**Background**

A joint purchasing office for public health laboratories and hospital pharmacies is automating its clean preparation rooms. Staff there load sample racks, move vials and assemble small kits by hand all day. The office will buy a six-axis articulated robot arm by open tender, 500 a year. The controller, with its power electronics and stop circuit, is a separate lot.

**Goals**

- Carry 6 kg, with its centre up to 80 mm ahead of the tool flange and 60 mm aside. The flange must bear 180 N.
- Reach 901 mm from the base's turning axis to the wrist centre.
- Return to a taught point within 0.05 mm.
- Turn at 250 degrees a second or more on the three main axes and 340 on the wrist axes. Turn at least 150 degrees either way on the base.
- Offer tools, close to the wrist, 24 V, signals and switched air for three double-acting functions.
- Let site staff inspect and renew wearing drive parts with the arm on its pedestal.

**Constraints**

- Existing floor pedestals: four M10 bolts on a 174 mm square. Two 8 mm pins stand at 70 mm forward and 92 mm left of its centre, and diagonally opposite.
- Existing tools: flange to ISO 9409-1-31.5.
- Mass at most 60 kg. Arm at most 260 mm wide, and at most 130 mm wide over the 250 mm behind the tool flange, to enter the cabinets.
- IP54, 5 to 45 °C, wiped down daily. No moving cable or hose may be exposed, and no exhaust air may enter the room.
- At most 2 kW at the controller's inlet.
- If control fails at full speed, no axis may run on into the arm's structure or damage its cables.
- The maker is a machine builder with a small machining shop. It has no large dies or presses, and assembles by hand.

# The design

**What 6 kg at arm's length asks**

The load's centre can lie 80 + 80 = 160 mm ahead of the wrist centre and 60 mm aside, so 171 mm away: 6 × 9.81 × 0.171 = 10.1 N m on A4 and A5. The wrist's own weight, an estimated 1.5 kg at about 35 mm, adds 0.5. A6 holds 6 × 9.81 × 0.06 = 3.5 N m. A3 holds 35 N m of load and, with my mass estimates for elbow, forearm and wrist, about 20 more.

A2 is the hard one. Stretched level I estimate 156 N m. If the load's 80 mm lead comes on top, that adds 5 N m.

| Axis | Held, N m | Reducer rated / drive peak, N m | Motor × ratio, N m |
|---|---|---|---|
| A1 | none, upright axis | 137 / 300 | 2.4 × 100 = 240 |
| A2 | about 161 | 178 / 400 | 2.4 × 100 = 240 |
| A3 | about 55 | 87 / 160 | 1.27 × 100 = 127 |
| A4 | about 10.6 | 25 / 45 | 0.48 × 78.6 = 38 |
| A5 | about 10.6 | 15 / 35 | 0.32 × 81 = 26 |
| A6 | 3.5 | 5.4 / 18 | 0.32 × 50 = 16 |

The motor column is before losses. A2 has a third in hand for them. Its brake holds 3.2 × 100 = 320 N m.

**Choices that shape the arm**

0.05 mm at 901 mm is 11 seconds of arc, which settles the reducers.

| Choice | Taken | Alternative, and why it loses |
|---|---|---|
| Reducers | strain wave units with crossed roller bearings | Planetary: one minute of arc of play is 0.26 mm at full reach |
| Cables at A2 | through a support bearing opposite the gear | Through a hollow gear: the motor must then lie beside it, and with its shaft it is 132 mm long, too much to go across the 112 mm arm |
| A6 motor | across the forearm, with belt and mitre gears | In line behind the flange: it must clear the A5 gear, so the flange moves from 80 to 130 mm. The load alone then takes 12.9 of A5's 15 N m |
| Large bodies | cored sand castings | Die casting needs large dies. Milling can't reach the link arm's closed hollow |

**Two forks, built differently**

The column is a one-piece fork, 121 mm between its cheeks. The link arm's drum is 117 wide and the A2 gear ends 59.5 from the middle, so the arm drops in from above.

At the elbow the A3 gear stands 22 mm out of its housing, into the cheek. A one-piece fork couldn't pass over it, so the drive cheek must be separate. The cable cheek screws on from its own side in the same way. The drive cheek is located by a dowel and a diamond pin. The cable cheek is centred by its journal in the bearing and only clocked by a dowel in a slot, so the two don't fight.

Motor and gear of A2 lie in line across the drum, 157 mm long together. The shoulder covers over them make the arm 228 mm wide.

The support bearings of A2 and A3 are rated at about 18 kN. The arm beyond A2 with its load, about 34 kg, brings 1 kN at 3 g. At the link arm's waist, 400 N m on a box of about 104 × 112 mm gives about 5 MPa, so stiffness rules there.

**A slim wrist**

Two 100 W motors lie across the forearm, 91.5 and 133.5 mm behind the wrist centre. Each drives a belt under a side cover. The left one turns the A5 gear. The right one turns a cross shaft, a pair of mitre gears and the A6 gear. The wrist stays 112 mm wide. Moving A5 also turns the A6 input, which the controller must correct.

**Fourteen leads and no loop outside**

Fourteen leads rise through the hollow A1 gear in a bundle 24 mm across, inside a 37 mm sleeve. Twelve go on past A2, ten past A3 and eight through the hollow A4 gear. There they twist 185 degrees either way over 124 mm between two rubber grommets. At A2 and A3 they loop under covers, and nylon guides on the motors keep them off the journals.

Three 5/2 valves sit under a plate on the forearm with six M5 ports and an 8-pole connector. Their exhaust has its own hose back to the base, to be piped out of the room.

**Stopping a runaway**

On A1 a dog under the column meets a padded tooth at 170.8 degrees. The dog then slides and folds a square steel tube: 22 kN × 15 mm = 330 J, against an estimated 260 J in the stretched arm. A drive that still pushes with its 300 N m adds 300 × 15 / 74 = 61 J, which leaves only 9 J. Force and energy need a test, and a stouter tube or a longer slide has to be worked out. A2, A3 and A5 run into rubber blocks sized for the drives' peak torque. At full speed they must take the moving arm's energy as well: it has to be worked out for each axis, and thicker blocks may cost some travel. After a crash at full speed, tubes and buffers are renewed.

**Pieces and how they are made**

| Family | Material | Process, and what it asks |
|---|---|---|
| Base, column, link arm, cheeks, elbow housing, forearm, swivel housing, covers | aluminium A356 | sand-cast, milled, painted; 1.5° draft, stock on milled faces, mouths to hold the cores |
| A1 stop and dog | 42CrMo4 | milled |
| Journals, A2 centring disc, wrist shafts, spacers, bush | steel C45 | turned; seats held to IT6 |
| Tool flange, wrist nose | stainless 303 | turned, drilled |
| A1 seal ring | stainless 420 | turned, hardened, ground where the lip runs |
| Gear pulleys, A2 motor plate, throat cap | aluminium 6061-T6 | turned; pulley teeth hobbed |
| A4 motor bracket | aluminium 6061-T6 | milled |
| Motor plates of A1 and wrist, bottom plate | steel S235 | laser-cut flat; motor plates tapped |
| Connector panel, interface plate | aluminium 5052 | laser-cut, tapped |
| Cable sleeves | acetal | turned |
| Cable guides, pulley guard | PA12 | sintered from powder, so no mould for 500 a year |
| Gaskets | NBR | cut on a steel-rule die |
| Grommets, clamp linings, most buffers | NBR | pressed in small moulds |

Motors, reducers, belts, bearings, lip seals, valves and connectors are bought.

**Putting it together, and reaching it later**

1. The A1 stop is reamed together with the base. Gear, stop and motor follow, then the column.
2. The link arm gets its A2 gear and seal and is lowered into the fork. Its motor and journal come from the right.
3. The A4 drive is built into the elbow housing and its belt tightened before the A3 motor closes the way. The drive cheek goes on, then the elbow, then the cable cheek.
4. The forearm is screwed to A4 through the throat of its fork, which a pressed cap then closes.
5. Wrist shafts are built with their sprung bearings on the bench. The mitre gears are shimmed.
6. The loom is drawn in before clamps, grommets and covers close.

The wrist belts come off under their side covers. The A1 belt comes out through the base's floor, once the loom that runs through its loop is unplugged. The A4 belt can be seen by endoscope through plugged holes in the cheek and housing, but changing it means opening the elbow.

**Check against the brief**

| Target | Verdict |
|---|---|
| 6 kg, 80 ahead and 60 aside | Every reducer's rating exceeds the held load; A2 is closest, on estimated masses, so to be tested |
| 180 N at the flange | 6 kg at 3 g is 177 N; to be tested |
| 901 mm reach | Met: 25 + 455 + √(420² + 35²) = 901.5 |
| 0.05 mm | To be tested |
| Speeds of 250 and 340 °/s | They ask at most 4,590 rpm of the motors, which reach 6,000. To be tested under load: lifting the stretched arm at 250 takes 161 × 4.36 = 700 W of A2's 750, before losses. With about a quarter lost in the gear it is 700 / 0.75 = 930 W, so the motor can do it only in short bursts, and the test must show how long they may last |
| Base ±150° | Met: ±170° |
| 60 kg | Met: 52 kg |
| 260 and 130 mm wide | Met: 228 and 112 mm |
| Pedestal and tool flange | Met: four M10 on a 174 mm square, 8 mm pin holes 70 mm forward and 92 left and opposite; seven M5 and a 5 mm pin hole on a 31.5 mm circle, 40 mm spigot |
| 24 V, signals, three air functions | Met: 8-pole connector and three 5/2 valves with two outlets each, about 190 mm behind the wrist centre |
| IP54, 5 to 45 °C | To be tested |
| Daily wiping | Missed in places: the wells of the cover and cheek screws hold dirt. Flush rubber plugs, or caps where a head stands out, must close them, and be pulled before a cover or cheek comes off. The wells open on curved faces, so the shapes of these plugs and caps have still to be worked out |
| No exposed cable, no exhaust in the room | Met, once the exhaust fitting is piped away |
| 2 kW | To be tested: the motors' ratings add up to 2,250 W, so the data sheet that goes with the arm has the controller limit them together, to 2 kW at its inlet |
| Runaway | Missed on A4, which has no hard stop, so only the controller protects its loom. A6 has none either, but no lead passes it. The other four are to be tested. A4 needs a dog and a padded tooth like A1's; they leave less than a full turn, so its ±185° must shrink below ±180°. Only 5 mm lie between the gear's flange and the forearm, and screw heads fill 3 of them, so where dog and tooth fit, and what energy they must take, has to be worked out first. The model that follows has none of the changes asked for here yet, and can't be released before this stop, A1's tubes and the blocks of A2, A3 and A5 are settled |
| Drive parts renewed on the pedestal | Missed but for the wrist belts. For the A1 belt the base must be lifted unless the pedestal is open below; the A4 belt and the reducers are workshop jobs. To ask the buyer: are the pedestals open below, and may the arm go to a workshop for the rest? After a no to either, base or joints must be redesigned before release, so that these parts come out in place |
| 500 a year | Suits sand casting and small moulds; not costed |

The weakest spot is the loom. Loose braids of fine cores twist more easily than jacketed cable, but their life in twist is untried. A1 and A4 must be cycled over their full range with the loom in place before release.

design.py (build123d, millimetres) builds the pieces and their assembly, and ends with product, the parts list, where each made piece names the folder of its shop programs. Its other words: bodies: what moves as one, the first standing still; joins: how the copies of a body hold; joints: a tree, each at 0 in the pose drawn; couples: gears, screws, belts and cables; cables: drawn only; order: each copy with the way it comes from, and how far; show: about six seconds of the product at work; stands: false if it is held, hung or bolted down; mounted: what a wall, door or bench holds; yearly: how many are made in a year; spec: the ratings, loads, sizes and flows of such a product; drives: what moves each axis; tools: tool points with their payload; tolerances: datums, sizes and fits that matter, by piece. Part 1 of 5:

FILE: design.py
import math
from bisect import bisect
from collections import namedtuple
from functools import cache
from itertools import accumulate

from build123d import *


# ---- Axes. Each link has its own frame: x forward, y to the robot's left, z up.
SHOULDER_X, SHOULDER_Z = 25, 400
LINK_LENGTH = 455
ARM_OFFSET, ARM_LENGTH = 35, 420
FLANGE_X = 80
POSE = {"A1": 63, "A2": -118, "A3": 87, "A4": 0, "A5": 3, "A6": 0}
RANGE = {"A1": (-170, 170), "A2": (-190, 45), "A3": (-120, 156), "A4": (-185, 185), "A5": (-120, 120), "A6": (-350, 350)}
X, Y, Z = Vector(1, 0, 0), Vector(0, 1, 0), Vector(0, 0, 1)
SHOULDER = Vector(SHOULDER_X, 0, SHOULDER_Z)  # A2 in the column
ELBOW = Vector(0, 0, LINK_LENGTH)  # A3 in the link arm
NOSE = Vector(0, 0, ARM_OFFSET)  # A4 in the elbow housing

STOCK = 2  # on cast faces that are machined
DRAFT = 1.5
CHAMFER = 0.4
GASKET, GASKET_GAP = 1, 0.8  # free, and as the screws' torque squeezes it


def arc(centre, radius, first, last, count):
    """Points of an outline along a circle."""
    turns = [math.radians(first + (last - first) * k / (count - 1)) for k in range(count)]
    return tuple((centre[0] + radius * math.cos(t), centre[1] + radius * math.sin(t)) for t in turns)


# ---- Base. Rows are (place along the axis, half width, half height, fullness, shift of the middle).
BASE_TOP, BASE_R = 222, 104.5
BASE_ROWS = ((20, 100, 100, 2.4, 0), (45, 99, 99, 2.25, 0), (90, 97, 97, 2.1, 0), (150, 97, 97, 2, 0), (185, 99, 99, 2, 0), (BASE_TOP + 3 * STOCK, 105.5, 105.5, 2, 0))
BASE_WALL = 7
FOOT_X, FOOT_Y, FOOT_HIGH, FOOT_CORNER = 207, 205, 28, 14
FOOT_PITCH, FOOT_SEAT, FOOT_SPOT, FOOT_SPOT_PITCH = 174, 22, 80, 214
FOOT_DISH = 5  # how far above a bolt's seat the cast bevel meets its wall
RELIEF_WIDE, RELIEF_HIGH = 120, 7
FEED_PAD, FEED_PAD_X, FEED_PAD_Y = 6, (-76, -36), 48  # pads on the wall that feed the motor's front lugs from the deck
BOX_BACK, BOX_WIDE, BOX_TOP, BOX_WALL = -170, 118, 160, 12.5  # connector housing
PLATE_Z, PLATE_HIGH, PLATE_ANGLE, PLATE_ARC, PLATE_R = 102, 70, -66, 34, 98.5  # rating plate on its pad

# ---- Column
COLUMN_FOOT, COVER_FOOT, COLUMN_NECK = 223, 246, 307
FORK_IN, FORK_OUT = 60.5, 73
COLUMN_SIDE = ((109, 373.5, 83), (109, 484, 83), (-39.5, 484, 83), (-85, 314, 30), (-125, 285, 0), (-125, 180, 0), (125, 180, 0), (125, 238, 0), (59, 302, 40))  # x, z, corner radius
SADDLE = ((-135, 299), (-50, 306), (22, 306), (48, 284), (135, 232))  # floor of the fork
HORN = ((94, 243, 19, 24), (126, 236, 0.2))  # root: x, z, half width, height; tip: x, z, share of the root
HORN_PAD = (107, 15, 247)  # the flat that it stands on: x, half width, top
SHOULDER_COVER = (*arc((SHOULDER_X, SHOULDER_Z), 82, -20, 160, 7), (-64, 385), (-71, 345), (-70, 305), (-67, 270), (-66, 240), (-52, 212), (0, 204), (50, 212), (64, 240), (65, 270), (67, 300), (78, 336))
SHOULDER_FACE, SHOULDER_WALL = 114, 4

# ---- Link arm
LINK_SIDE = (*arc((0, 0), 84, 170, 380, 8), (65, 70), (50, 115), (42, 165), (40, 215), (43, 265), (50, 315), (60, 365), (69, 420), *arc((0, LINK_LENGTH), 71, 5, 175, 6), (-70, 410), (-65, 340), (-64, 270), (-64, 200), (-66, 130), (-73, 68))
LINK_HALF = ((-90, 58.5), (0, 58.5), (80, 58.5), (125, 56), (188, 56), (212, 58), (250, 66.5), (290, 79), (328, 89), (345, 90), (530, 90))  # half width along the link
LINK_WALL = 6
DRUM_RIB, DRUM_RIB_R, DRUM_RIB_TURNS = (30, 16), 76, (0, 90, 180)  # ribs that feed the rings of the A2 bearing and seal from the gear's ledge
CHEEK_IN, CHEEK_OUT, CHEEK_FOOT = 53, 88, 212  # the right cheek is screwed on like the left one
CROTCH_R, TROUGH_R, TROUGH_HALF, TROUGH_LONG = 92, 56, 66, 220
TROUGHS = ((49.5, 6.5), (-41.5, -10))  # scoops that the arm folds into at either end of its range: the floor's z from the A4 axis over A3, and its slope
CREASE = ((345, 44), (290, 33), (240, 17), (190, 6), (140, 2.5), (100, 2), (50, 2), (-10, 2), (-88, 2))  # half width of the Y-shaped recess, which runs on round the drum
EGG_TURN = 8
EGG = (*arc((0, 0), 65, 0, 180, 7), (-62, -35), (-53, -72), (-38, -103), (-20, -119), (0, -124), (20, -119), (38, -103), (53, -72), (62, -35))
EGG_HIGH, EGG_RIM, COVER_WALL = 18, 8, 4

# ---- Elbow housing
ELBOW_HALF, ELBOW_WALL = 52, 4.5
ELBOW_SIDE = (*arc((0, 0), 66, 50, 180, 5), (-63, -35), (-46, -68), *arc((0, 0), 89, 260, 330, 4), (78, -12), (64, 24))
NOSE_END, NOSE_R = 107, 51.5
NOSE_ROWS = ((-52, 12, 10, 2, -8), (-46, 25, 23, 2, -7), (-30, 37, 37, 2.1, -4), (0, 44, 48, 2.3, -1), (40, 46, 51, 2.2, 0), (85, NOSE_R, NOSE_R, 2, 0), (NOSE_END + 2 * STOCK, NOSE_R, NOSE_R, 2, 0))
LOAD_BOSS, LOAD_BOSS_X, LOAD_BOSS_HIGH = 14, 79, 1  # thread for an extra load on top of the nose, closed by a screw

# ---- Forearm and wrist, from the wrist centre
FOREARM_BACK = NOSE_END + 1 - ARM_LENGTH
FOREARM_ROWS = ((FOREARM_BACK - 2 * STOCK, NOSE_R, NOSE_R, 2, 0), (-290, 52, 52, 2.3, -1), (-250, 53, 53, 2.9, -1), (-220, 54, 52, 3.4, -1), (-195, 55, 50, 3.8, -2), (-160, 55, 49, 4, -2), (-75, 55, 46, 4.2, -2), (0, 55, 43, 4.4, 0), (45, 55, 43, 4.4, 0))
WRIST_R, WRIST_IN, WRIST_OUT, WRIST_FACE = 39, 33, 42, 56
BELT_COVER_BACK = -161
BELT_COVER = (*arc((0, 0), 37, -80, 80, 7), (-30, 38), (-75, 39.5), (-120, 41), (-165, 42), (-192, 32), (-202, 0), (-192, -32), (-165, -42), (-120, -41), (-75, -39.5), (-30, -38))
FIELD_X, FIELD_SIZE, FIELD_DEEP = -84, (128, 30), 0.6  # sunk field in the belt cover
THROAT = ((-78, 60), (-57, 31), (-57, -31), (-78, -60))  # floor of the wrist's fork
SCALLOP_R, SCALLOP_Z, SCALLOP_TURN = 33, 30.5, 142  # room for the tool flange in both slopes of that floor
SWIVEL_R, SWIVEL_HALF, SWIVEL_END, SWIVEL_NOSE = 38, 32, 39, 58
POINTER, POINTER_HALF = ((24, 24), (SWIVEL_END + STOCK, 24), (SWIVEL_END + STOCK, 35.5), (35, 35.5)), 4.5  # the lug that A6 is zeroed against

# ---- Drives and fastenings
PITCH = {2.5: 0.45, 3: 0.5, 4: 0.7, 5: 0.8, 6: 1, 8: 1.25, 10: 1.5, 12: 1, 16: 1, 20: 1}
CLEARANCE = {2.5: 2.9, 3: 3.4, 4: 4.5, 5: 5.5, 6: 6.6, 8: 9, 10: 11}
HEAD = {2.5: (4.5, 2), 3: (5.5, 2.5), 4: (7, 3), 5: (8.5, 4), 6: (10, 5), 8: (13, 6), 10: (16, 8)}  # ISO 4762: across, key
WASHER = {4: (4.3, 8, 0.5), 5: (5.3, 10, 1), 8: (8.4, 16, 1.6), 10: (10.5, 20, 2)}  # ISO 7089; M4: DIN 6798 A
PLAY, GROUND, SLIDE = 0.04, 0.01, 0.02  # off a turned pilot; off the ground pilot of a motor or gear (h6); off a journal that floats in its bearing (g6)
TIGHT, SNUG, EASY = 0.012, 0.002, 0.006  # a support bearing in its casting; a miniature bearing on its shaft (j6); its play in the seat (H6)
WAVE_WASHER, WAVE_HIGH, WAVE_NEST = (12.8, 15.6, 0.2), 0.9, 2  # 1.9 high when free; two nested ones preload the bearings of each wrist shaft with 40 N
WAVE_GAP = WAVE_HIGH + (WAVE_NEST - 1) * WAVE_WASHER[2]

Motor = namedtuple("Motor", "square flange stator brake brake_d cap cap_d rotor pcd m pilot shaft reach end_m")
MOTOR_750 = Motor(80, 8, 54, 30, 76, 18, 46, 44, 90, 5, 70, 14, 30, 5)
MOTOR_400 = Motor(60, 7, 52, 25, 54, 15, 34, 33, 70, 4, 50, 11, 26, 4)
MOTOR_150 = Motor(40, 5, 43, 16, 38, 11, 24, 22, 46, 3, 30, 8, 18, 0)
MOTOR_100 = Motor(40, 5, 39, 18, 38, 11, 24, 21, 46, 3, 30, 8, 12, 0)
SOCKET_TURN, SOCKET_HIGH = 55, 6  # the two plugs on a motor's resolver cap
FLAT = 0.7  # depth of the flat on a shaft
END_THREAD, HUB_WALL = 12.5, 3  # in a motor shaft's end (DIN 332-D M5); of the hub that its screw draws on
PLUG_M, PLUG_LONG = 12, 8
CLAMP_SIZE, CLAMP_HOLES, CLAMP_LOOM, CLAMP_EAR, CLAMP_WALL = (64, 8), ((-27.5, 0), (27.5, 0)), 14, 17, 2.3
LOOM_WINDOW, LINING_HIGH = (43, 11), 12.4  # of a closed clamp; of its rubber lining when free
TERMINAL, TERMINAL_LONG = 0.8, 16
GAUGE_M, GAUGE_LONG, GAUGE_VEE = 6, 8, 4  # gauge cartridge of A2, A3 and A5, and the vee that its pin feels in the next link
NOTCH, NOTCH_LONG = 3, 5  # A1, A4 and A6 are at zero when a gauge pin lies in the notches on both sides of the seam

Gear = namedtuple("Gear", "od flange body length pcd count m out out_pcd out_count out_m bore spline shaft pilot proud")
GEAR_32 = Gear(138, 16, 112, 45, 125, 12, 6, 80, 54, 10, 8, 26, 81, 14, 96, 3)
GEAR_25 = Gear(107, 11, 86, 40, 96, 10, 5, 60, 42, 8, 8, 20, 63.5, 11, 78, 3)
GEAR_17 = Gear(62, 17.8, 62, 22, 55, 6, 3, 44, 35, 10, 3, 19, 43, 8, 0, 1)
GEAR_14 = Gear(55, 15, 55, 22, 48, 6, 3, 38, 31.5, 8, 2.5, 12, 35.5, 8, 42, 3)
Hollow = namedtuple("Hollow", "od flange pcd count m body depth high tail bore shaft out out_pcd out_count out_m hub hub_pcd hub_m")
HOLLOW_40 = Hollow(175, 14, 158, 12, 6, 140, 32, 38, 40, 46, 55, 118, 88, 12, 8, 64, 55, 4)
HOLLOW_20 = Hollow(95, 12, 84, 12, 3, 74, 25.5, 19, 31.5, 21, 26, 62, 46, 8, 4, 34, 27.5, 3)

Belt = namedtuple("Belt", "pitch teeth wide driven driver land back groove deep")
BELT_A1 = Belt(5, 65, 12, 48, 24, 0.57, 1.1, 3.3, 2.2)  # HTD 5M
BELT_A4 = Belt(3, 93, 6, 44, 28, 0.38, 0.8, 2.1, 1.3)  # HTD 3M
BELT_A5 = BELT_A4._replace(teeth=89, driven=28)
BELT_A6 = BELT_A4._replace(teeth=117, driven=28)
BEVEL_MODULE, BEVEL_TEETH, BEVEL_FACE, BEVEL_BACK, BEVEL_BORE, BEVEL_SCREW = 1, 18, 4, 17.5, 6, 13.5
BEVEL_SHIM = 0.5  # nominal; chosen from 0.1 to 1 to set each gear's apex within 0.05
BEVEL_BEARING = BEVEL_BACK + BEVEL_SHIM + 1  # from the wrist centre to the first bearing
BEARING_A2, BEARING_A3, BEARING_A5, BEARING_SHAFT = (100, 125, 13), (85, 110, 13), (25, 37, 7), (8, 16, 5)


def pitch_r(belt, teeth):
    return teeth * belt.pitch / math.tau


def span(belt):
    """The distance between a belt's pulleys."""
    big, small = pitch_r(belt, belt.driven), pitch_r(belt, belt.driver)
    run = (belt.teeth * belt.pitch - math.pi * (big + small)) / 4
    return run + math.sqrt(run * run - (big - small) ** 2 / 2)


def seat(at, way, across=None):
    """A place whose z points along a way."""
    return Location(Plane(Vector(at), x_dir=(Z if abs(way.X) > 0.9 else X) if across is None else across, z_dir=way))


Bolts = namedtuple("Bolts", "spots way m length grip")  # spots: where the threads begin; way: toward the heads


def pattern(place, points, m, length, grip, z=0, side=1):
    return Bolts([(place * Pos(x, y, z)).position for x, y in points], place.z_axis.direction * side, m, length, grip)


def circle(pcd, count, start=0):
    return arc((0, 0), pcd / 2, start, start + 360, count + 1)[:-1]


def corners(x, y):
    return [(sx * x, sy * y) for sx in (1, -1) for sy in (1, -1)]


def side_bolts(points, y, m, length, grip, place=Location()):
    """Screws along y, from points (x, z)."""
    return Bolts([(place * Pos(x, y, z)).position for x, z in points], Y * math.copysign(1, y), m, length, grip)


def motor_bolts(place, motor, length):
    return pattern(place, circle(motor.pcd, 4, 45), motor.m, length, motor.flange, side=-1)


def earth_bolt(place):
    return pattern(place, [(0, 0)], 4, 8, TERMINAL + WASHER[4][2])


def gear_circle(gear):
    return circle(gear.pcd, gear.count)


def out_circle(gear):
    return circle(gear.out_pcd, gear.out_count, 180 / gear.out_count)


# The loom
Lead = namedtuple("Lead", "d flat round")  # diameter, and place in the flat loom and in the A1 bundle
LOOM = {
    "A2 power": Lead(5, (18, 0), (9, 2.6)), "A3 power": Lead(5, (12.9, 0), (9, -2.6)), "A5 power": Lead(4, (8.8, 2.2), (4.4, 4.4)), "A5 resolver": Lead(4, (8.8, -2.2), (4.4, -4.4)),
    "wrist signals": Lead(4, (4.4, 2.2), (4.4, 0)), "wrist air": Lead(4, (4.4, -2.2), (0, -6.6)), "arm earth": Lead(2.5, (0, 2.2), (0, 2.2)), "wrist exhaust": Lead(4, (0, -2.2), (0, -2.2)),
    "A6 power": Lead(4, (-4.4, 2.2), (0, 6.6)), "A6 resolver": Lead(4, (-4.4, -2.2), (-4.4, 0)), "A4 power": Lead(4, (-8.8, 2.2), (-4.4, 4.4)), "A4 resolver": Lead(4, (-8.8, -2.2), (-4.4, -4.4)),
    "A3 resolver": Lead(4, (-12.9, 0), (-8.8, -2.2)), "A2 resolver": Lead(4, (-17.3, 0), (-8.8, 2.2)),
}
PAST_A2 = [name for name in LOOM if not name.startswith("A2")]
PAST_A3 = [name for name in PAST_A2 if not name.startswith("A3")]
PAST_A4 = {"arm earth": (0, 0), **dict(zip(("A5 power", "wrist signals", "A6 power", "wrist exhaust", "wrist air", "A6 resolver", "A5 resolver"), circle(10.2, 7)))}
LEAD_GRIP = 0.9  # the holes in grommets and linings, as a share of their leads

# A1: a hollow gear in the base's deck, belted to a motor that hangs behind it
DECK_UNDER, DECK, BASE_ROOM, LUG_Z, A1_PLATE = 167, 187, 178, 122, 5
A1_SEAL = (180, 195, 8)
SEAL_FOOT = BASE_TOP - A1_SEAL[2]
TRACK_BORE, TRACK_LONG, TRACK_LEAD, TRACK_GROOVE, TRACK_GRIP = 175, 19, (1.5, 3.5), (192, 6), 0.08  # the hardened ring that the seal runs on
COLUMN_FLOOR, COLUMN_EYE, WELL, WELL_Z, CAP_HIGH = 237, 62, 106, 274, 6
A1_GEAR = seat(Z * DECK, Z)
A1_HOUSING = A1_GEAR * Rot(0, 0, 135)  # its first four screws hold the stop
A1_MOTOR = seat((-span(BELT_A1), 0, LUG_Z - A1_PLATE), Z, Y)
A1_BELT_Z = 140
LUGS = ((-48, 50), (-48, -50), (-124, 32), (-124, -32))
# The column's dog meets a rubber buffer on the fixed tooth 0.8 degrees past the range. In a crash it slides in its slots and folds a steel tube, at 22 kN with its friction:
# 15 mm take 330 J, and the stretched arm brings 260 J. Two hardened dowels, good for 90 kN, lead the force into the base. Tube and buffer are then renewed.
STOP_R, STOP_WIDE, STOP_FOOT, STOP_GRIP, STOP_SINK = HOLLOW_40.pcd / 2, 14, 11, 5, 10.5
TOOTH_HIGH, TOOTH_ANGLE, TOOTH_ROOT, A1_BUFFER = 10, 7, 1, 3
STOP_HOLES = (45, 4)  # half the angle between the outer screws, and their number
STOP_DOWEL, STOP_DOWELS, STOP_PUNCH = (8, 40), arc((0, 0), STOP_R, -30, 30, 2), 5  # they stand over a step, and are driven out from below
DOG_R, DOG_WIDE, DOG_FOOT, DOG_GRIP, DOG_PLAY = 74, 22, 15, 7, 0.2
DOG_SCREW_TURN, DOG_SLIDE, CRUSH_TURN = 21, 12, 51  # degrees
CRUSH_SQUARE, CRUSH_WALL, CRUSH_LONG, CRUSH_ROOM = 12, 1.5, 28, 21
A1_STOP_AT, A1_DOG_AT = seat(Z * (DECK + HOLLOW_40.flange), Z, -X), seat(Z * (COLUMN_FOOT + DOG_FOOT), -Z)
STOP_DOWEL_SEATS = [(A1_STOP_AT * Pos(x, y, -HOLLOW_40.flange)).position for x, y in STOP_DOWELS]
STOP_DOWEL_STEP, STOP_DOWEL_WAY = STOP_DOWEL[1] - STOP_FOOT - HOLLOW_40.flange + 2, STOP_DOWEL[0] + 0.3  # its depth in the base; the hole in the gear's flange
CRUSH_SEATS = [Rot(0, 0, side * CRUSH_TURN) * Pos(DOG_R, 0) for side in (1, -1)]
DOG_BOSS, DOG_BOSS_R, DOG_BOSS_TURN = 247, 56, 70
GROMMET_HOLE, A1_GROMMET_FLANGE = 30, 3
A1_COLLAR = (68, 3)  # of the cable sleeve, caught between column and gear
BASE_EARTH = seat((0, -75, 30), -Z, -X)
PANEL, PANEL_SIZE, PANEL_WINDOW = 4, (112, 132), (84, 106)
PANEL_AT = seat((BOX_BACK, 0, 85), -X, -Y)
PANEL_PORTS = {"data": (20, [(-24, -8)]), "service": (16, [(3, -8), (27, -8)]), "air": (12, [(-12, -37), (12, -37)])}
POWER_PORT, POWER_AT = (52, 28), 30
BOTTOM = 2
BOARD, BOARD_SIZE, BOARD_HOLES, STANDOFF = 1.6, (76, 104), corners(33, 47), 14
BOARD_AT = Pos(22, 0, RELIEF_HIGH - GASKET_GAP + STANDOFF)
BOARD_PLUGS = {**{axis: (-27, 27.5 - 11 * k) for k, axis in enumerate(("A1", "A2", "A3", "A4", "A6", "A5"))}, "data": (-14, -44)}
PLUG_HIGH = 6
FOOT_HOLES = corners(FOOT_PITCH / 2, FOOT_PITCH / 2)
FOOT_BOLTS = pattern(Location(), FOOT_HOLES, 10, FOOT_SEAT + WASHER[10][2], FOOT_SEAT + WASHER[10][2])  # M10 x 40, drawn down to the floor only
A1_GEAR_BOLTS = pattern(A1_HOUSING, gear_circle(HOLLOW_40)[STOP_HOLES[1]:], 6, 25, HOLLOW_40.flange)
A1_STOP_BOLTS = pattern(A1_HOUSING, gear_circle(HOLLOW_40)[:STOP_HOLES[1]], 6, 30, HOLLOW_40.flange + STOP_GRIP)
A1_DOG_BOLTS = pattern(A1_DOG_AT, arc((0, 0), DOG_R, -DOG_SCREW_TURN, DOG_SCREW_TURN, 2), 6, 16, DOG_GRIP)
A1_PULLEY_BOLTS = pattern(A1_GEAR, circle(HOLLOW_40.hub_pcd, 6), 4, 20, 14, -HOLLOW_40.tail, -1)
A1_MOTOR_BOLTS = motor_bolts(A1_MOTOR, MOTOR_750, 14)
A1_PLATE_BOLTS = pattern(Pos(Z * LUG_Z), LUGS, 6, 16, A1_PLATE, side=-1)
PANEL_HOLES = [(x, y) for x in (-49, 49) for y in (-58, 0, 58)]
PANEL_BOLTS = pattern(PANEL_AT, PANEL_HOLES, 4, 12, PANEL + GASKET_GAP)
POWER_HOLES = [(x, y + POWER_AT) for x, y in corners(32, 12)]
POWER_BOLTS = pattern(PANEL_AT, POWER_HOLES, 3, 8, 4, PANEL + GASKET_GAP)
BOTTOM_HOLES = [*arc((0, 0), 94, -125, 125, 6), (BOX_BACK + 5, 22), (BOX_BACK + 5, -22)]
BOTTOM_BOLTS = pattern(Pos(Z * RELIEF_HIGH), BOTTOM_HOLES, 3, 8, BOTTOM + GASKET_GAP, side=-1)
STANDOFF_BOLTS = pattern(BOARD_AT, BOARD_HOLES, 3, 8, BOTTOM, -STANDOFF, -1)
BOARD_BOLTS = pattern(BOARD_AT, BOARD_HOLES, 3, 8, BOARD)
A1_OUT_BOLTS = pattern(A1_GEAR, out_circle(HOLLOW_40), 8, 25, COLUMN_FLOOR - DECK - HOLLOW_40.high, HOLLOW_40.high)

# A2: motor and gear lie across the link arm's drum; the output is screwed to the column's left cheek
A2_FACE, A2_PLATE, A2_SPIGOT, A2_LEDGE, A2_PAD, A2_DISC = 59.5, 7, 3, 110, 68, 4
A2_GEAR = seat(Y * (A2_FACE - GEAR_32.length), Y)
A2_SEAT = A2_FACE - GEAR_32.length - A2_PLATE
A2_MOTOR = seat(Y * (A2_SEAT - A2_SPIGOT), Y, -Z)
A2_BEARING_Y, A2_JOURNAL_Y, A2_JOURNAL_FLANGE, A2_JOURNAL_PILOT, A2_JOURNAL_PCD = -45, -68, 120, 102, 111
A2_INPUT_SEAL, A2_SEAL = (14, 24, 5), (GEAR_32.body, 145, 14)  # the second shuts the link arm round the gear
A2_SEAL_Y = LINK_HALF[0][1] - A2_SEAL[2]
A2_GAUGE = Vector(-12, 0, 69)  # from the axis, with the link arm upright
A2_BUFFER, BUFFER_PLAY, BUFFER_DRAFT = (26, 96, 13), 1, 3  # bars across the saddle, bonded into cast pockets
A2_GEAR_BOLTS = pattern(A2_GEAR, gear_circle(GEAR_32), 6, 35, A2_PLATE + GEAR_32.flange, -A2_PLATE)
A2_MOTOR_BOLTS = motor_bolts(A2_MOTOR, MOTOR_750, 14)
A2_HUB_BOLT = pattern(A2_MOTOR, [(0, 0)], MOTOR_750.end_m, 14, HUB_WALL, MOTOR_750.reach)
A2_OUT_BOLTS = pattern(Pos(SHOULDER) * A2_GEAR, out_circle(GEAR_32), 8, 30, FORK_OUT - A2_FACE + A2_DISC, GEAR_32.length)
A2_JOURNAL_BOLTS = pattern(seat(SHOULDER + Y * A2_JOURNAL_Y, -Y), circle(A2_JOURNAL_PCD, 6), 4, 12, 5)
COLUMN_CLAMP, COLUMN_EARTH = seat((0, -FORK_OUT, 282), -Y), seat((-48, -FORK_OUT, 273), -Y)
COLUMN_CLAMP_BOLTS = pattern(COLUMN_CLAMP, CLAMP_HOLES, 4, 25, CLAMP_EAR)
SHOULDER_UPPER = ((42, 465), (86, 430), (87, 372), (-54, 366), (-41, 415), (-12, 456))
SHOULDER_LOWER = ((56, 313), (33, 257), (-42, 257), (-57, 311))
SHOULDER_PAD, SHOULDER_PADS = (47, 31), [(x + math.copysign(14, x), z - 6) for x, z in SHOULDER_LOWER[1:3]]
SHOULDER_BOLTS = {side: (side_bolts(SHOULDER_UPPER, side * FORK_OUT, 5, 40, 32), side_bolts(SHOULDER_LOWER, side * FORK_OUT, 5, 25, 17)) for side in (1, -1)}

# A3: motor and gear lie across the elbow housing; the output is screwed to the left cheek
WEB_IN, WEB_OUT, A3_BEARING_Y, A3_MOUTH = 24, 34, -39, 105
A3_GEAR = seat(Y * WEB_OUT, Y)
A3_MOTOR = seat(Y * WEB_IN, Y, -Z)
A3_FACE = WEB_OUT + GEAR_25.length
A3_JOURNAL_Y, A3_JOURNAL_FLANGE, A3_JOURNAL_PILOT, A3_JOURNAL_PCD = -63, 102, 86, 94
A3_GEAR_BOLTS = pattern(A3_GEAR, gear_circle(GEAR_25), 5, 20, GEAR_25.flange)
A3_MOTOR_BOLTS = motor_bolts(A3_MOTOR, MOTOR_400, 14)
A3_HUB_BOLT = pattern(A3_MOTOR, [(0, 0)], MOTOR_400.end_m, 12, HUB_WALL, MOTOR_400.reach)
A3_OUT_BOLTS = pattern(Pos(ELBOW) * A3_GEAR, out_circle(GEAR_25), 8, 25, CHEEK_OUT - A3_FACE, GEAR_25.length)
A3_JOURNAL_BOLTS = pattern(seat(ELBOW + Y * A3_JOURNAL_Y, -Y), circle(A3_JOURNAL_PCD, 6), 4, 12, 4)
CHEEK_UPPER, CHEEK_LOWER, CHEEK_DOWELS = ((31, 327), (-45, 322)), ((21, 243), (-48, 243)), ((27, 283), (-50, 283))
CHEEK_BOLTS = {side: (side_bolts(CHEEK_UPPER, side * CHEEK_IN, 8, 35, 22.6), side_bolts(CHEEK_LOWER, side * CHEEK_IN, 8, 20, 7.6)) for side in (1, -1)}
CHEEK_CLAMP = seat((-12, A3_JOURNAL_Y, 376), -Y)
CHEEK_SLOT = 1  # the cable cheek is centred by its journal in the A3 bearing, and only clocked by one dowel in a slot
LINK_EARTH = seat((-22, -CHEEK_IN, 328), -Y)
CHEEK_CLAMP_BOLTS = pattern(CHEEK_CLAMP, CLAMP_HOLES, 4, 25, CLAMP_EAR)
EGG_AT = Pos(ELBOW) * Rot(0, EGG_TURN, 0)
EGG_HOLES = (*arc((0, 0), 57.5, 0, 180, 4), (-49, -60), (0, -116), (49, -60))
EGG_BOLTS = {side: side_bolts(EGG_HOLES, side * CHEEK_OUT, 4, 12, 5.3, EGG_AT) for side in (1, -1)}
CHEEK_SEAT = 62  # spot faces in the drive cheek's pocket
A3_GAUGE = Vector(1, 0, -80)  # from the axis, with the arm square to the link arm
A3_BUFFER, A3_BUFFER_THICK, A3_BUFFER_R, A3_BUFFER_EYE = (26, 60, 20), 8, 54, 19  # hollow pads that take the nose, short of the turning forearm
A3_FRONT_BUFFER, A3_FRONT_THICK = (13, 64, 21), 12
A3_BUFFER_SEATS = ((LOAD_BOSS_X, 60.5), (98.5, -64.5))  # x, and z from the A4 axis, at either end of the range

# A4: a hollow gear in the nose, belted to a motor in the belly
A4_SEAT, A4_BELT_X, A4_MOTOR_X, A4_MOTOR_Y, BRACKET = 91, 45, 31, -12, 6
A4_GEAR = seat(NOSE + X * A4_SEAT, X)
A4_MOTOR_Z = ARM_OFFSET - math.sqrt(span(BELT_A4) ** 2 - A4_MOTOR_Y ** 2)
A4_MOTOR = seat((A4_MOTOR_X, A4_MOTOR_Y, A4_MOTOR_Z), X)
# The bracket slides on a pad in the belly. A screw from below draws the belt tight; two from outside clamp it, reached through a plugged hole in the drive cheek.
BRACKET_SEAT, BRACKET_FOOT, BRACKET_BACK, BRACKET_HALF, BRACKET_TRAVEL = 20, 11, -2, 20.5, 4
BRACKET_R, BRACKET_TURNS, BRACKET_PAD, BRACKET_WELL, BRACKET_SLOT, BRACKET_RELIEF = 64, (275, 296), 23, 15, 6, 4.5
BRACKET_HOLES = arc((0, 0), BRACKET_R, *BRACKET_TURNS, 2)
DRAW_X, DRAW_SEAT, DRAW_BOSS = 17, -84.5, -80
ELBOW_EARTH = seat((-27.5, WEB_IN, 38), -Y)
FOREARM_FLOOR, FOREARM_EYE, FOREARM_SPOT, THROAT_HOLE, THROAT_SEAT = -301, 34, 56, 58, -64
A4_TWIST, A4_BORE = 50, 16  # the sleeve runs on so far into the forearm before its grommet grips the loom
A4_GROMMET_FLANGE, A4_HEADS = 2, (34.5, 3)  # the pulley's screw heads lie in a recess
A4_RIM_PLAY = 0.1  # the gear's steel flange backs the rim of the nose where the A3 buffer meets it
GUARD_X, GUARD_THICK, GUARD_D = 33, 6, 42  # a fixed shield between loom and pulley, which carries the other grommet
GUARD_R, GUARD_WIDE, GUARD_FOOT, GUARD_TURNS = 46.5, 10, 8, (30, 54, 90)  # its foot on the web: where it starts, and its two screws
SIGHT_M, SIGHT_PLUG, SIGHT_SUNK = 6, (10, 6, 4), 3.5  # a plugged hole for an endoscope over the belt, reached like the bracket's screws
SIGHT_AT = seat((A4_BELT_X, ELBOW_HALF - SIGHT_SUNK, -math.sqrt(BRACKET_R ** 2 - A4_BELT_X ** 2)), Y)
A4_COLLAR = (38, 2)  # of the cable sleeve, caught between forearm and gear
A4_GEAR_BOLTS = pattern(A4_GEAR, gear_circle(HOLLOW_20), 3, 20, HOLLOW_20.flange)
A4_PULLEY_BOLTS = pattern(A4_GEAR, circle(HOLLOW_20.hub_pcd, 6), 3, 20, 18.5 - A4_HEADS[1], -HOLLOW_20.tail, -1)
GUARD_BOLTS = pattern(seat(Y * WEB_IN, -Y), arc((0, 0), GUARD_R, *GUARD_TURNS[1:], 2), 4, 14, GUARD_FOOT)
A4_MOTOR_BOLTS = motor_bolts(A4_MOTOR, MOTOR_150, 10)
BRACKET_BOLTS = side_bolts(BRACKET_HOLES, BRACKET_SEAT, 5, 25, WEB_OUT - BRACKET_SEAT + WASHER[5][2])
DRAW_BOLT = Bolts([Vector(DRAW_X, BRACKET_SEAT - BRACKET_FOOT / 2, A4_MOTOR_Z - BRACKET_HALF)], -Z, 3, 25, A4_MOTOR_Z - BRACKET_HALF - DRAW_SEAT)
LOAD_BOLT = Bolts([NOSE + Vector(LOAD_BOSS_X, 0, NOSE_R + LOAD_BOSS_HIGH)], Z, 6, 8, 0)
A4_OUT_BOLTS = pattern(seat(X * (A4_SEAT - ARM_LENGTH), X), out_circle(HOLLOW_20), 4, 14, FOREARM_FLOOR + ARM_LENGTH - A4_SEAT - HOLLOW_20.high, HOLLOW_20.high)

# A5 and A6: two motors across the forearm, a belt under each cover, mitre gears at the wrist centre
WRIST_PLATE, WRIST_PLATE_SIZE, WRIST_PLATE_HOLES = 3, (43, 59), corners(11, 25)
WRIST_SEAT = WRIST_OUT - WRIST_PLATE
WRIST_BELT_Y = WRIST_OUT + 4.8
A5_MOTOR = seat((-span(BELT_A5), WRIST_SEAT, 0), Y, -X)
A6_MOTOR = seat((-span(BELT_A6), -WRIST_SEAT, 0), -Y, -X)
A5_GEAR = seat(Y * (WRIST_IN - GEAR_17.length), Y, Z)
NOSE_RING, NOSE_BOSS, A5_EYE = 10, 20, 21
A6_GEAR = seat(X * (SWIVEL_END + NOSE_RING), X)
A5_JOURNAL_FLANGE, A5_JOURNAL_PILOT, A5_JOURNAL_PCD = 45, 28, 38
A5_GAUGE = Vector(-15, 0, 24)  # from the axis, with the wrist straight
# One buffer on the throat's cap takes the swivel housing's neck and its fixed nose at both ends of the range; the pointer passes in a slot.
A5_BUFFER, A5_BUFFER_X, A5_BUFFER_TURN, A5_BUFFER_SLOT, A5_BUFFER_WEB, A5_BUFFER_PIP = (54, 58, 15.5), -55.5, RANGE["A5"][1] + 1, 12, 2.5, (4.8, 3)
FOREARM_EARTH = seat((-190, 0, -38), Z, -X)
FEED_RIB_HALF, FEED_RIB_TOP = 8, -39  # the rib that feeds the earth screw's boss from the thick floor ahead of it
PULLEY_BOSS = 0.6
A5_HUB_BOLT = pattern(A5_GEAR, [(0, 0)], 3, 10, HUB_WALL, 1 + HUB_WALL, -1)
WRIST_MOTOR_BOLTS = [motor_bolts(place, MOTOR_100, 8) for place in (A5_MOTOR, A6_MOTOR)]
WRIST_PLATE_BOLTS = [pattern(place, WRIST_PLATE_HOLES, 3, 8, WRIST_PLATE) for place in (A5_MOTOR, A6_MOTOR)]
A5_GEAR_BOLTS = pattern(A5_GEAR, gear_circle(GEAR_17), 3, 25, GEAR_17.flange)
A5_OUT_BOLTS = pattern(A5_GEAR, out_circle(GEAR_17), 3, 10, 5.8, GEAR_17.length)
A5_JOURNAL_BOLTS = pattern(seat(-Y * WRIST_SEAT, -Y), circle(A5_JOURNAL_PCD, 4), 3, 8, WRIST_PLATE)
A6_GEAR_BOLTS = pattern(A6_GEAR, gear_circle(GEAR_14), 3, 30, NOSE_RING + GEAR_14.flange, -NOSE_RING)
A6_OUT_BOLTS = pattern(A6_GEAR, out_circle(GEAR_14), 2.5, 10, 5.5, GEAR_14.length)
BELT_COVER_HOLES = ((-154, 35), (-75, 33), (0, 30), (30, 0), (0, -30), (-75, -33), (-154, -35))
BELT_COVER_BOLTS = {side: side_bolts(BELT_COVER_HOLES, side * WRIST_OUT, 3, 12, 7) for side in (1, -1)}
TOOL_PCD, TOOL_BORE, TOOL_SPIGOT, TOOL_PIN = 31.5, 20, 40, 5  # ISO 9409-1-31.5
FLANGE_SINK = 5.3  # counterbore for M2.5
FLANGE_RING, FLANGE_DOWEL = (14, 1.5), 6  # the O-ring round the A6 gear's bore, and the dowel at the foot of the pin hole

# User interface on top of the forearm
INTERFACE, INTERFACE_SIZE, INTERFACE_HOLES = 4, (58, 54), corners(23, 22.5)
INTERFACE_AT = Pos(-188, 0, 43)
USER_X, USER_FOOT, VALVE_X, VALVE_SIZE = 13, 21, -10, (24, 32, 28)
VALVE_HOLES, AIR_PORTS = [(VALVE_X, y) for y in (-5, 5)], [(VALVE_X + x, y) for x in (-6, 6) for y in (-10, 0, 10)]
AIR_M, AIR_BORE, AIR_PLUG = 5, 2.5, (8, 3.5, 2.5)  # M5 ports in the plate, each with a blanking plug: head, thread length, key
VALVE_INLET, VALVE_OUTLET = (Vector(VALVE_X - VALVE_SIZE[0] / 2, 0, z) for z in (-16, -22))
IO_SIZE, IO_HOLES = (42, 32), [(-17, 12), (-17, -12)]
IO_PLUGS = {"loom": (-15, 0), "user": (16.5, 0), "valves": (1, 12)}
IO_AT = INTERFACE_AT * Pos(0, 0, -VALVE_SIZE[2] - 5) * Rot(180, 0, 0)
INTERFACE_BOLTS = pattern(INTERFACE_AT, INTERFACE_HOLES, 3, 10, INTERFACE + GASKET_GAP)
VALVE_BOLTS = pattern(INTERFACE_AT, VALVE_HOLES, 3, 10, INTERFACE + GASKET_GAP)
IO_BOLTS = pattern(IO_AT, IO_HOLES, 3, 12, 5 + BOARD, -5)

# Turned pieces: (diameter, z up to which it runs) from z = 0, outside and inside
Turned = namedtuple("Turned", "outside inside")
SHAFT_SEAT, SHAFT_WAY = BEARING_SHAFT[1] + EASY, 13
BUSH_CLOSURE = 0.015  # the A5 bush's outer seat closes by up to this in the forearm, and its sprung bearing must still slide
A1_PULLEY = Turned(((2 * (pitch_r(BELT_A1, BELT_A1.driven) - BELT_A1.land), 14), (70, 17)), ((HOLLOW_40.bore, 14), (HOLLOW_40.hub, 17)))
A4_PULLEY = Turned(((2 * (pitch_r(BELT_A4, BELT_A4.driven) - BELT_A4.land), 8), (38, 21)), (A4_HEADS, (HOLLOW_20.bore, 18.5), (HOLLOW_20.hub, 21)))
A1_SLEEVE = Turned(((COLUMN_EYE + 0.08, 9), (A1_COLLAR[0], 11.8), (43, 109)), ((37, 109),))
A1_SEAL_RING = Turned(((A1_SEAL[0], TRACK_LONG),), ((TRACK_BORE, TRACK_LONG),))
A4_SLEEVE = Turned(((24, A4_TWIST), (FOREARM_EYE + 0.08, A4_TWIST + 7), (A4_COLLAR[0], A4_TWIST + 8.8), (19.5, A4_TWIST + 79)), ((A4_BORE, A4_TWIST + 79),))
THROAT_CAP = Turned(((50, 3), (THROAT_HOLE + 0.05, 3 + A5_BUFFER_X - THROAT_SEAT)), ())
A2_MOTOR_PLATE = Turned(((A2_LEDGE - PLAY, A2_SPIGOT), (GEAR_32.od, A2_SPIGOT + A2_PLATE)), ((MOTOR_750.pilot, 3), (A2_INPUT_SEAL[1], 8), (GEAR_32.pilot, A2_SPIGOT + A2_PLATE)))
A2_CENTRING = Turned(((70, A2_DISC), (GEAR_32.bore - PLAY, 23)), ())
A2_JOURNAL = Turned(((A2_JOURNAL_FLANGE, 5), (A2_JOURNAL_PILOT - PLAY, 14), (BEARING_A2[0] - SLIDE, 28)), ((96, 28),))
A3_JOURNAL = Turned(((A3_JOURNAL_FLANGE, 4), (A3_JOURNAL_PILOT - PLAY, 14), (BEARING_A3[0] - SLIDE, 28)), ((78, 28),))
A5_JOURNAL = Turned(((A5_JOURNAL_FLANGE, 3), (A5_JOURNAL_PILOT - PLAY, 9.5), (BEARING_A5[0] - SLIDE, 23)), ((SHAFT_SEAT, 5 + WAVE_GAP), (SHAFT_WAY, 18), (SHAFT_SEAT, 23)))
A5_BUSH = Turned(((24, 2), (A5_EYE + 0.03, 8.5), (GEAR_17.bore - GROUND, 17.5)), ((SHAFT_SEAT + BUSH_CLOSURE, 5 + WAVE_GAP), (SHAFT_WAY, 12.5), (SHAFT_SEAT, 17.5)))
A5_SHAFT = Turned(((8 + SNUG, 26.5), (10, 28), (8 - GROUND, 36)), ())
A5_SPACER, BEVEL_SPACER = (Turned(((10.4, long),), ((8.2, long),)) for long in (7.5, 13))  # between the inner rings
BEVEL_SHAFT = Turned(((8 + SNUG, 32), (10, 33), (BEVEL_BORE - 0.01, 44)), ())
WRIST_NOSE = Turned(((NOSE_BOSS - PLAY, 20), (SWIVEL_NOSE, 20 + NOSE_RING)), ((SHAFT_SEAT, 5), (SHAFT_WAY, 18 - WAVE_GAP), (SHAFT_SEAT, 28), (GEAR_14.pilot, 20 + NOSE_RING)))
TOOL_FLANGE = Turned(((58.5, 11), (62, 13), (TOOL_SPIGOT - 0.02, 17)), ((56, 5.5), (GEAR_14.out, 8), (17.2, 9.15), (0, 12), (TOOL_BORE, 17)))

# Guides on the A2 and A3 motors, which turn with the leads and keep them off the journals' bores
Guide = namedtuple("Guide", "motor d ahead behind lead_r room_r windows step rib")  # ahead of and behind the brake's end; three leads a window; step and rib in degrees
A2_GUIDE, A3_GUIDE = Guide(MOTOR_750, 94, 37, 3, 42.9, 45.7, 4, 6.2, 3.5), Guide(MOTOR_400, 75, 16, 16, 33.2, 35.7, 4, 7.6, 4.5)
GUIDE_EAR, GUIDE_TURN = 3, 110


def guide_holes(motor):
    return arc((0, 0), (motor.brake_d + motor.cap_d) / 4 - 0.5, -GUIDE_TURN, GUIDE_TURN, 2)


A2_GUIDE_AT, A3_GUIDE_AT = (place * Pos(0, 0, -motor.stator - motor.brake) for place, motor in ((A2_MOTOR, MOTOR_750), (A3_MOTOR, MOTOR_400)))
A2_GUIDE_BOLTS, A3_GUIDE_BOLTS = (pattern(place, guide_holes(motor), 3, 8, GUIDE_EAR, side=-1) for place, motor in ((A2_GUIDE_AT, MOTOR_750), (A3_GUIDE_AT, MOTOR_400)))


# ---- Sculpted bodies
def ease(table, at):
    """The row of a table at a place, on a curve that never overshoots its rows."""
    at = min(max(at, table[0][0]), table[-1][0])
    k = min(bisect([row[0] for row in table], at), len(table) - 1) - 1
    rates = [[(v - u) / (b[0] - a[0]) for u, v in zip(a, b)] for a, b in zip(table, table[1:])]
    slopes = [rates[0], *([2 * p * q / (p + q) if p * q > 0 else 0 for p, q in zip(a, b)] for a, b in zip(rates, rates[1:])), rates[-1]]
    step = table[k + 1][0] - table[k][0]
    t = (at - table[k][0]) / step
    return [(1 + 2 * t) * (1 - t) ** 2 * a + t * (1 - t) ** 2 * step * p + t * t * (3 - 2 * t) * b + t * t * (t - 1) * step * q for a, b, p, q in zip(table[k], table[k + 1], slopes[k], slopes[k + 1])]


def blend(at, first, last):
    """0 at first, 1 at last, level at both."""
    t = min(max((at - first) / (last - first), 0), 1)
    return t * t * (3 - 2 * t)


def oval(x, wide, high, full, mid):
    """A section across x: an ellipse at fullness 2, squarer above. Both halves have draft from y = 0."""
    halves = []
    for side in (1, -1):
        lean = math.tan(math.radians(DRAFT)) * wide * min(full - 2, 1)
        turns = [k * math.pi / 400 for k in range(401)]
        rise = [abs(math.sin(t)) ** (2 / full) if 0 < k < 400 else 0 for k, t in enumerate(turns)]
        fine = [Vector(x, side * wide * r, mid + (high - lean * r) * math.copysign(abs(math.cos(t)) ** (2 / full), math.cos(t))) for t, r in zip(turns, rise)]
        run = [0, *accumulate((b - a).length for a, b in zip(fine, fine[1:]))]
        spots = [(bisect(run, s := run[-1] * k / 12) - 1, s) for k in range(1, 12)]
        points = [fine[0], *(fine[i] + (fine[i + 1] - fine[i]) * ((s - run[i]) / (run[i + 1] - run[i])) for i, s in spots), fine[-1]]
        ways = [Vector(0, way * side * wide, -lean).normalized() * (run[-1] / 12) for way in (1, -1)]
        halves.append(Edge.make_spline(points, ways, parameters=list(range(13)), scale=False))
    return Wire(halves)


def trunk(rows, wall=0, first=None, last=None, count=20):
    """A smooth solid along x through rows; with a wall, the room inside it."""
    first, last = rows[0][0] if first is None else first, rows[-1][0] if last is None else last
    laid = [ease(rows, first + (last - first) * k / (count - 1)) for k in range(count)]
    return Solid.make_loft([oval(x, wide - wall, high - wall, full, mid) for x, wide, high, full, mid in laid])


def loop(points):
    return Wire([Edge.make_spline([Vector(p) for p in points], periodic=True, parameters=list(range(len(points) + 1)))])


@cache
def stations(outline, count=56):
    """Even points (x, z) round an anticlockwise side outline, each with its inward normal."""
    curve = Edge.make_spline([Vector(p) for p in outline], periodic=True)
    return [(curve @ (k / count), Z.cross(curve % (k / count))) for k in range(count)]


def rim(outline, y, inset=0):
    """A side outline at y, drawn in by inset."""
    return loop([((q := p + n * inset).X, y, q.Y) for p, n in stations(outline)])


def cushion(outline, middle, height, edge, foot=0, inset=0, crown=0, both=False, rings=20):
    """A side outline that rises with draft from y = foot, through a round edge, to the surface y = height(x, z)."""
    steps = (0, 0.03, 0.09, 0.18, 0.3, 0.43, 0.56, 0.68, 0.78, 0.86, 0.92, 0.965)
    flank, top = [[] for _ in range(len(steps) + 6)], [[] for _ in range(rings + 1)]
    rises = [height(*tuple(p + n * (inset + 1))[:2]) - foot for p, n in stations(outline)]
    for (p, n), rise in zip(stations(outline), rises):
        p, r, bulge = p + n * inset, edge * rise / max(rises), crown * rise / max(rises)
        lean = (rise - r) * math.tan(math.radians(DRAFT))
        for k, ring in enumerate(flank[-6:]):
            q = p + n * (lean + bulge + r * (1 - math.cos(k * math.pi / 10)) + r * k / 100)
            ring.append(Vector(q.X, height(q.X, q.Y) - r * (1 - math.sin(k * math.pi / 10)), q.Y))
        for t, ring in zip(steps, flank):
            s = p + n * (lean * t + bulge * t * t)
            ring.append(Vector(s.X, foot + (flank[-6][-1].Y - foot) * t, s.Y))
        for k, ring in enumerate(top):
            s = q + (Vector(middle) - q) * 0.98 * k / rings
            ring.append(Vector(s.X, height(*middle) if k == rings else height(s.X, s.Y), s.Y))
    level = max(abs(v.Y - top[-1][0].Y) for ring in top for v in ring) < 1e-6
    faces = []
    for side in (1, -1) if both else (1,):
        bands = [[loop([(v.X, side * v.Y, v.Z) for v in ring]) for ring in band] for band in ([flank] if level else [flank, top])]
        faces += [*(face for band in bands for face in Shell.make_loft(band).faces()), Face(bands[-1][-1])]
    return Solid(Shell(faces if both else [*faces, Face(loop(flank[0]))])).fix()


def slab(outline, half, inset=0):
    """A side outline drawn out to both sides of y = 0, with draft and round edges."""
    return cushion(outline, (0, 0), lambda x, z: half, 4, inset=inset, both=True)


def block(x, y, z):
    """A box between two x, two y and two z."""
    return Solid.make_box(*(abs(b - a) for a, b in (x, y, z)), Plane((min(x), min(y), min(z))))


def rod(at, way, d, first, last, taper=0):
    """A cylinder along a way through a point; with a taper it narrows from first to last."""
    plane = Plane(Vector(at) + way * first, z_dir=way * (last - first))
    high = abs(last - first)
    return Solid.make_cone(d / 2, d / 2 - high * math.tan(math.radians(taper)), high, plane) if taper else Solid.make_cylinder(d / 2, high, plane)


def prism(corners, half, radius=0):
    """An anticlockwise side polygon drawn out to both sides of y = 0, with draft."""
    face = Face(Wire.make_polygon([corner[:2] for corner in corners]))
    for x, z, r in ((*corner, radius)[:3] for corner in corners):
        if r:
            face = face.fillet_2d(r, [face.vertices().sort_by_distance((x, z, 0))[0]])
    right = Solid.extrude_taper(face, Z * half, DRAFT)
    return one(right.fuse(right.mirror(Plane.XY))).rotate(Axis.X, 90)


def bounds(y, x=(-500, 500), z=(-500, 700)):
    """A drafted box whose sides have these places at that distance from y = 0."""
    (back, front), (low, high) = ([end + side * y * math.tan(math.radians(DRAFT)) for end, side in zip(ends, (-1, 1))] for ends in (x, z))
    return prism(((back, low), (front, low), (front, high), (back, high)), 200)


def one(shape):
    """The main solid of a boolean's result."""
    return max(shape.solids(), key=lambda solid: solid.volume)


def on_slope(first, last, share, sunk):
    """A place sunk into the floor of a fork, a share of the way between two of its corners."""
    a, b = (Vector(x, 0, z) for x, z in (first, last))
    out = (b - a).normalized().cross(Y)
    return seat(a + (b - a) * share - out * sunk, out, b - a)


def bow(radius, first, last, wide):
    """A round-ended strip along a circle."""
    with BuildSketch(mode=Mode.PRIVATE) as strip:
        SlotArc(Edge.make_three_point_arc(*arc((0, 0), radius, first, last, 3)), wide)
    return strip.face()


def sector(radius, first, last):
    a, b, c = arc((0, 0), radius, first, last, 3)
    return Face(Wire([Edge.make_line((0, 0), a), Edge.make_three_point_arc(a, b, c), Edge.make_line(c, (0, 0))]))


def beyond(side, y, x=(-400, 400), z=(-400, 650)):
    return block(x, (side * y, side * 190), z)

def rebates(y, far, **kept):
    """The steps that are cast into both sides for covers or cheeks."""
    return [one(beyond(side, y) - bounds(far, **{axis: (-500, end) for axis, end in kept.items()})) for side in (1, -1)]


def upright(solid):
    return solid.rotate(Axis.Y, -90)


@cache
def base_skin():
    """The waisted drum on its square foot, with the connector housing behind."""
    lean = FOOT_Y / 2 * math.tan(math.radians(1.1))
    with BuildPart() as foot:
        with BuildSketch(Plane.XY.offset(-STOCK - lean)) as plan:
            Polygon(*[(sx * (FOOT_X / 2 + (0 if sy else lean) - 1), sy * FOOT_Y / 2) for sx, sy in ((1, -1), (1, 0), (1, 1), (-1, 1), (-1, 0), (-1, -1))], align=None)
            fillet([v for v in vertices() if abs(v.Y) > 1], FOOT_CORNER)
        extrude(amount=2 * FOOT_HIGH)
        add(prism(((-150, -STOCK - lean), (150, -STOCK - lean), (150, FOOT_HIGH + 2), (-150, FOOT_HIGH + 2)), FOOT_Y / 2 + 1), mode=Mode.INTERSECT)
        bevelled = extrude(Pos(Z * (STOCK + lean + FOOT_SEAT - CHAMFER)) * plan.sketch, 10, taper=45, mode=Mode.PRIVATE)
        for x, y in corners(FOOT_SPOT_PITCH / 2, FOOT_SPOT_PITCH / 2):  # the bolts' seats are cast with bevels, which break their edges once they are milled
            dish = Solid.make_cone(FOOT_SPOT / 2 - FOOT_DISH, FOOT_SPOT / 2 + FOOT_DISH, 2 * FOOT_DISH, Plane((x, y, FOOT_SEAT)))
            add(one(dish - bounds(FOOT_Y / 2, z=(-99, FOOT_SEAT + STOCK))), mode=Mode.SUBTRACT)
            add(one(rod((x, y, 0), Z, FOOT_SPOT - 1, FOOT_SEAT - CHAMFER, FOOT_HIGH + 2) - bevelled), mode=Mode.SUBTRACT)
    housing = prism(((BOX_BACK - 2 * STOCK, RELIEF_HIGH - 4), (-60, RELIEF_HIGH - 4), (-60, BOX_TOP + 8), (BOX_BACK - 2 * STOCK, BOX_TOP)), BOX_WIDE / 2, 8)
    pad = Solid.make_cylinder(PLATE_R, PLATE_HIGH + 2, Plane.XY.offset(PLATE_Z - 1), PLATE_ARC + 2).rotate(Axis.Z, PLATE_ANGLE - PLATE_ARC / 2 - 1)
    return one(one(upright(trunk(BASE_ROWS)) & bounds(BASE_R, z=(-99, BASE_TOP + STOCK))).fuse(foot.part, housing, pad))


@cache
def column_skin():
    """The turntable ring and the block of the fork, with the horn in front."""
    ring = one(rod((0, 0, 0), Z, 2 * BASE_R, COLUMN_FOOT - 20, 500).fuse(block((0, 150), (-80, 80), (COLUMN_NECK, 500))))
    body = one(one(ring & prism(COLUMN_SIDE, BASE_R + 6)) & bounds(BASE_R, z=(COLUMN_FOOT - STOCK, 600))).cut(*rebates(FORK_OUT + STOCK, BASE_R, z=COVER_FOOT + STOCK))
    (root, z, wide, high), (tip, tip_z, share) = HORN
    outline = ((-1, -0.4), (0, -0.5), (1, -0.4), (0.25, 0.45), (0, 0.5), (-0.25, 0.45))
    near, far = ([(x, u * wide * f, mid + v * high * f) for u, v in outline] for x, mid, f in ((root, z, 1), (tip, tip_z, share)))
    horn = Solid(Shell([Face(Wire.make_polygon(points)) for points in (near, far, *([near[k - 1], near[k], far[k], far[k - 1]] for k in range(6)))])).fix()
    front, half, top = HORN_PAD
    pad = prism(((root + 1, COLUMN_FOOT - 1), (front, COLUMN_FOOT - 1), (front, top), (root + 1, top)), half)
    return one(one(body).fuse(horn, pad))


@cache
def column_slot():
    return prism((*SADDLE, (135, 500), (-135, 500)), FORK_IN)


def shoulder_height(x, z, wall=0):
    """The cover's face: part of the turntable's cylinder below, nearly flat round the shoulder."""
    barrel = math.sqrt((BASE_R - wall) ** 2 - min(abs(x), 72) ** 2)
    flat = SHOULDER_FACE - wall - ((x - SHOULDER_X) / 55) ** 2
    return barrel + (flat - barrel) * blend(z, 255, 385)


@cache
def shoulder_cover_skin():
    return cushion(SHOULDER_COVER, (10, 385), shoulder_height, 9, foot=FORK_OUT + GASKET_GAP - STOCK, crown=2)


def link_height(x, z):
    return ease(LINK_HALF, z)[1] - 3 * (max(abs(x + 10) - 8, 0) / 42) ** 2 * blend(z, 60, 140) * blend(z, 370, 310)


@cache
def link_skin():
    """Drum, waist and fork in one; the link arm and its two cheeks are cut from it."""
    return cushion(LINK_SIDE, (-10, 150), link_height, 8, crown=2.5, both=True, rings=32)


def elbow_frame(angle):
    return Pos(ELBOW) * Rot(0, angle - 90, 0)


A2_BUFFERS_AT = [on_slope(*SADDLE[:2], 0.72, 4.5), on_slope(*SADDLE[3:], 0.28, 3.5)]
A3_BUFFERS_AT = [elbow_frame(angle) * seat(NOSE + Vector(x, 0, z), Z * -math.copysign(1, z)) for angle, (x, z) in zip(RANGE["A3"], A3_BUFFER_SEATS)]
A5_BUFFER_AT = seat(X * A5_BUFFER_X, X)


def buffer_pockets(places, size):
    return [tray(place, [s + 2 * BUFFER_PLAY for s in size[:2]], 3, size[2]) for place in places]


def buffer_beds(places, size, rim, thick):
    """The thickened wall under and round the pockets."""
    return [tray(place * Pos(0, 0, -thick), [s + 2 * rim for s in size[:2]], 5, thick + size[2]) for place in places]


def trough(z, slope):
    """A scoop with a round floor and flanks at 45 degrees, which the forearm's corners clear at any angle of A4."""
    floor = arc((0, TROUGH_R), TROUGH_R, 225, 315, 3)
    top = floor[2][1] + TROUGH_HALF - floor[2][0]
    flanks = (floor[2], (TROUGH_HALF, top), (0, top + TROUGH_HALF), (-TROUGH_HALF, top), floor[0])
    section = Face(Wire([Edge.make_three_point_arc(*floor), *map(Edge.make_line, flanks, flanks[1:])]))
    return Solid.extrude(section, Z * TROUGH_LONG).moved(seat(NOSE + Z * z, X.rotate(Axis.Y, -slope), Y * math.copysign(1, -z)))


@cache
def link_crotch():
    """What the elbow housing sweeps between the cheeks, and the Y-shaped recess that runs down from it."""
    cuts = [rod(ELBOW, Y, 2 * CROTCH_R, -60, 60), *(trough(*floor).moved(elbow_frame(angle)) for angle, floor in zip(RANGE["A3"], TROUGHS))]
    sides = [Edge.make_spline([Vector(20, side * wide, z) for z, wide in CREASE]) for side in (1, -1)]
    wedge = Solid.extrude(Face(Wire([*sides, *(Edge.make_line(sides[0] @ t, sides[1] @ t) for t in (0, 1))])), X * 72)
    step = buffer_pockets([A3_BUFFERS_AT[1] * Pos(-A3_FRONT_BUFFER[0] / 2, 0)], (2 * A3_FRONT_BUFFER[0], *A3_FRONT_BUFFER[1:]))  # the front pocket runs out over the ridge
    return [*cuts, *buffer_pockets(A3_BUFFERS_AT[:1], A3_BUFFER), *step, one(wedge - slab(LINK_SIDE, 60, 2.2))]


def egg_height(x, z):
    return EGG_HIGH - 8 * (x / 65) ** 2 - 7 * ((z + 25) / 95) ** 2


@cache
def elbow_cover_skin():
    return cushion(EGG, (0, -25), egg_height, 7, foot=-STOCK)


@cache
def elbow_skin():
    """The drum with its belly, and the nose that carries A4."""
    boss = rod(LOAD_BOLT.spots[0], Z, LOAD_BOSS + 5, -4, 1, 30)
    return one(slab(ELBOW_SIDE, ELBOW_HALF).fuse(one(trunk(NOSE_ROWS, count=30).translate(NOSE) & bounds(NOSE_R, x=(-99, NOSE_END + STOCK))), boss))


@cache
def forearm_skin():
    """Round at A4, square along the belts, round again about A5."""
    tip = (*arc((0, 0), WRIST_R, -75, 75, 7), (-20, 40.5), (-45, 43), (-70, 56), (-100, 40), (-100, -40), (-70, -58), (-45, -43), (-20, -40.5))
    spare = block((-72, 60), (-70, 70), (-70, 70)) - slab(tip, 80)
    body = one(trunk(FOREARM_ROWS, count=25) & bounds(NOSE_R, x=(FOREARM_BACK - STOCK, 99)))
    return one(one(body.cut(*rebates(WRIST_OUT + STOCK, WRIST_FACE, x=BELT_COVER_BACK + STOCK))) - spare)


@cache
def wrist_slot(half):
    return prism((*THROAT, (60, -60), (60, 60)), half, 4)


def scallops(wall=0):
    """The round scoops in the floor of the wrist's fork; with a wall, the metal under them."""
    turn = math.radians(SCALLOP_TURN)
    return [rod((THROAT[1][0] + SCALLOP_R * math.sin(turn), 0, side * (SCALLOP_Z - SCALLOP_R * math.cos(turn))), Vector(math.cos(turn), 0, side * math.sin(turn)), 2 * (SCALLOP_R + wall), -5, 40) for side in (1, -1)]


def belt_cover_height(x, z):
    return WRIST_FACE - 6 * (z / 38) ** 4


@cache
def belt_cover_skin():
    return cushion(BELT_COVER, (-80, 0), belt_cover_height, 5, foot=WRIST_OUT + GASKET_GAP - STOCK)


@cache
def swivel_skin():
    nose = one(rod((0, 0, 0), X, SWIVEL_NOSE, 0, 60).rotate(Axis.X, 40) & bounds(SWIVEL_NOSE / 2, x=(-99, SWIVEL_END + STOCK)))
    return one(nose.fuse(*[rod((0, 0, 0), Y * side, 2 * SWIVEL_R, 0, SWIVEL_HALF + STOCK, DRAFT) for side in (1, -1)], prism(POINTER, POINTER_HALF)))
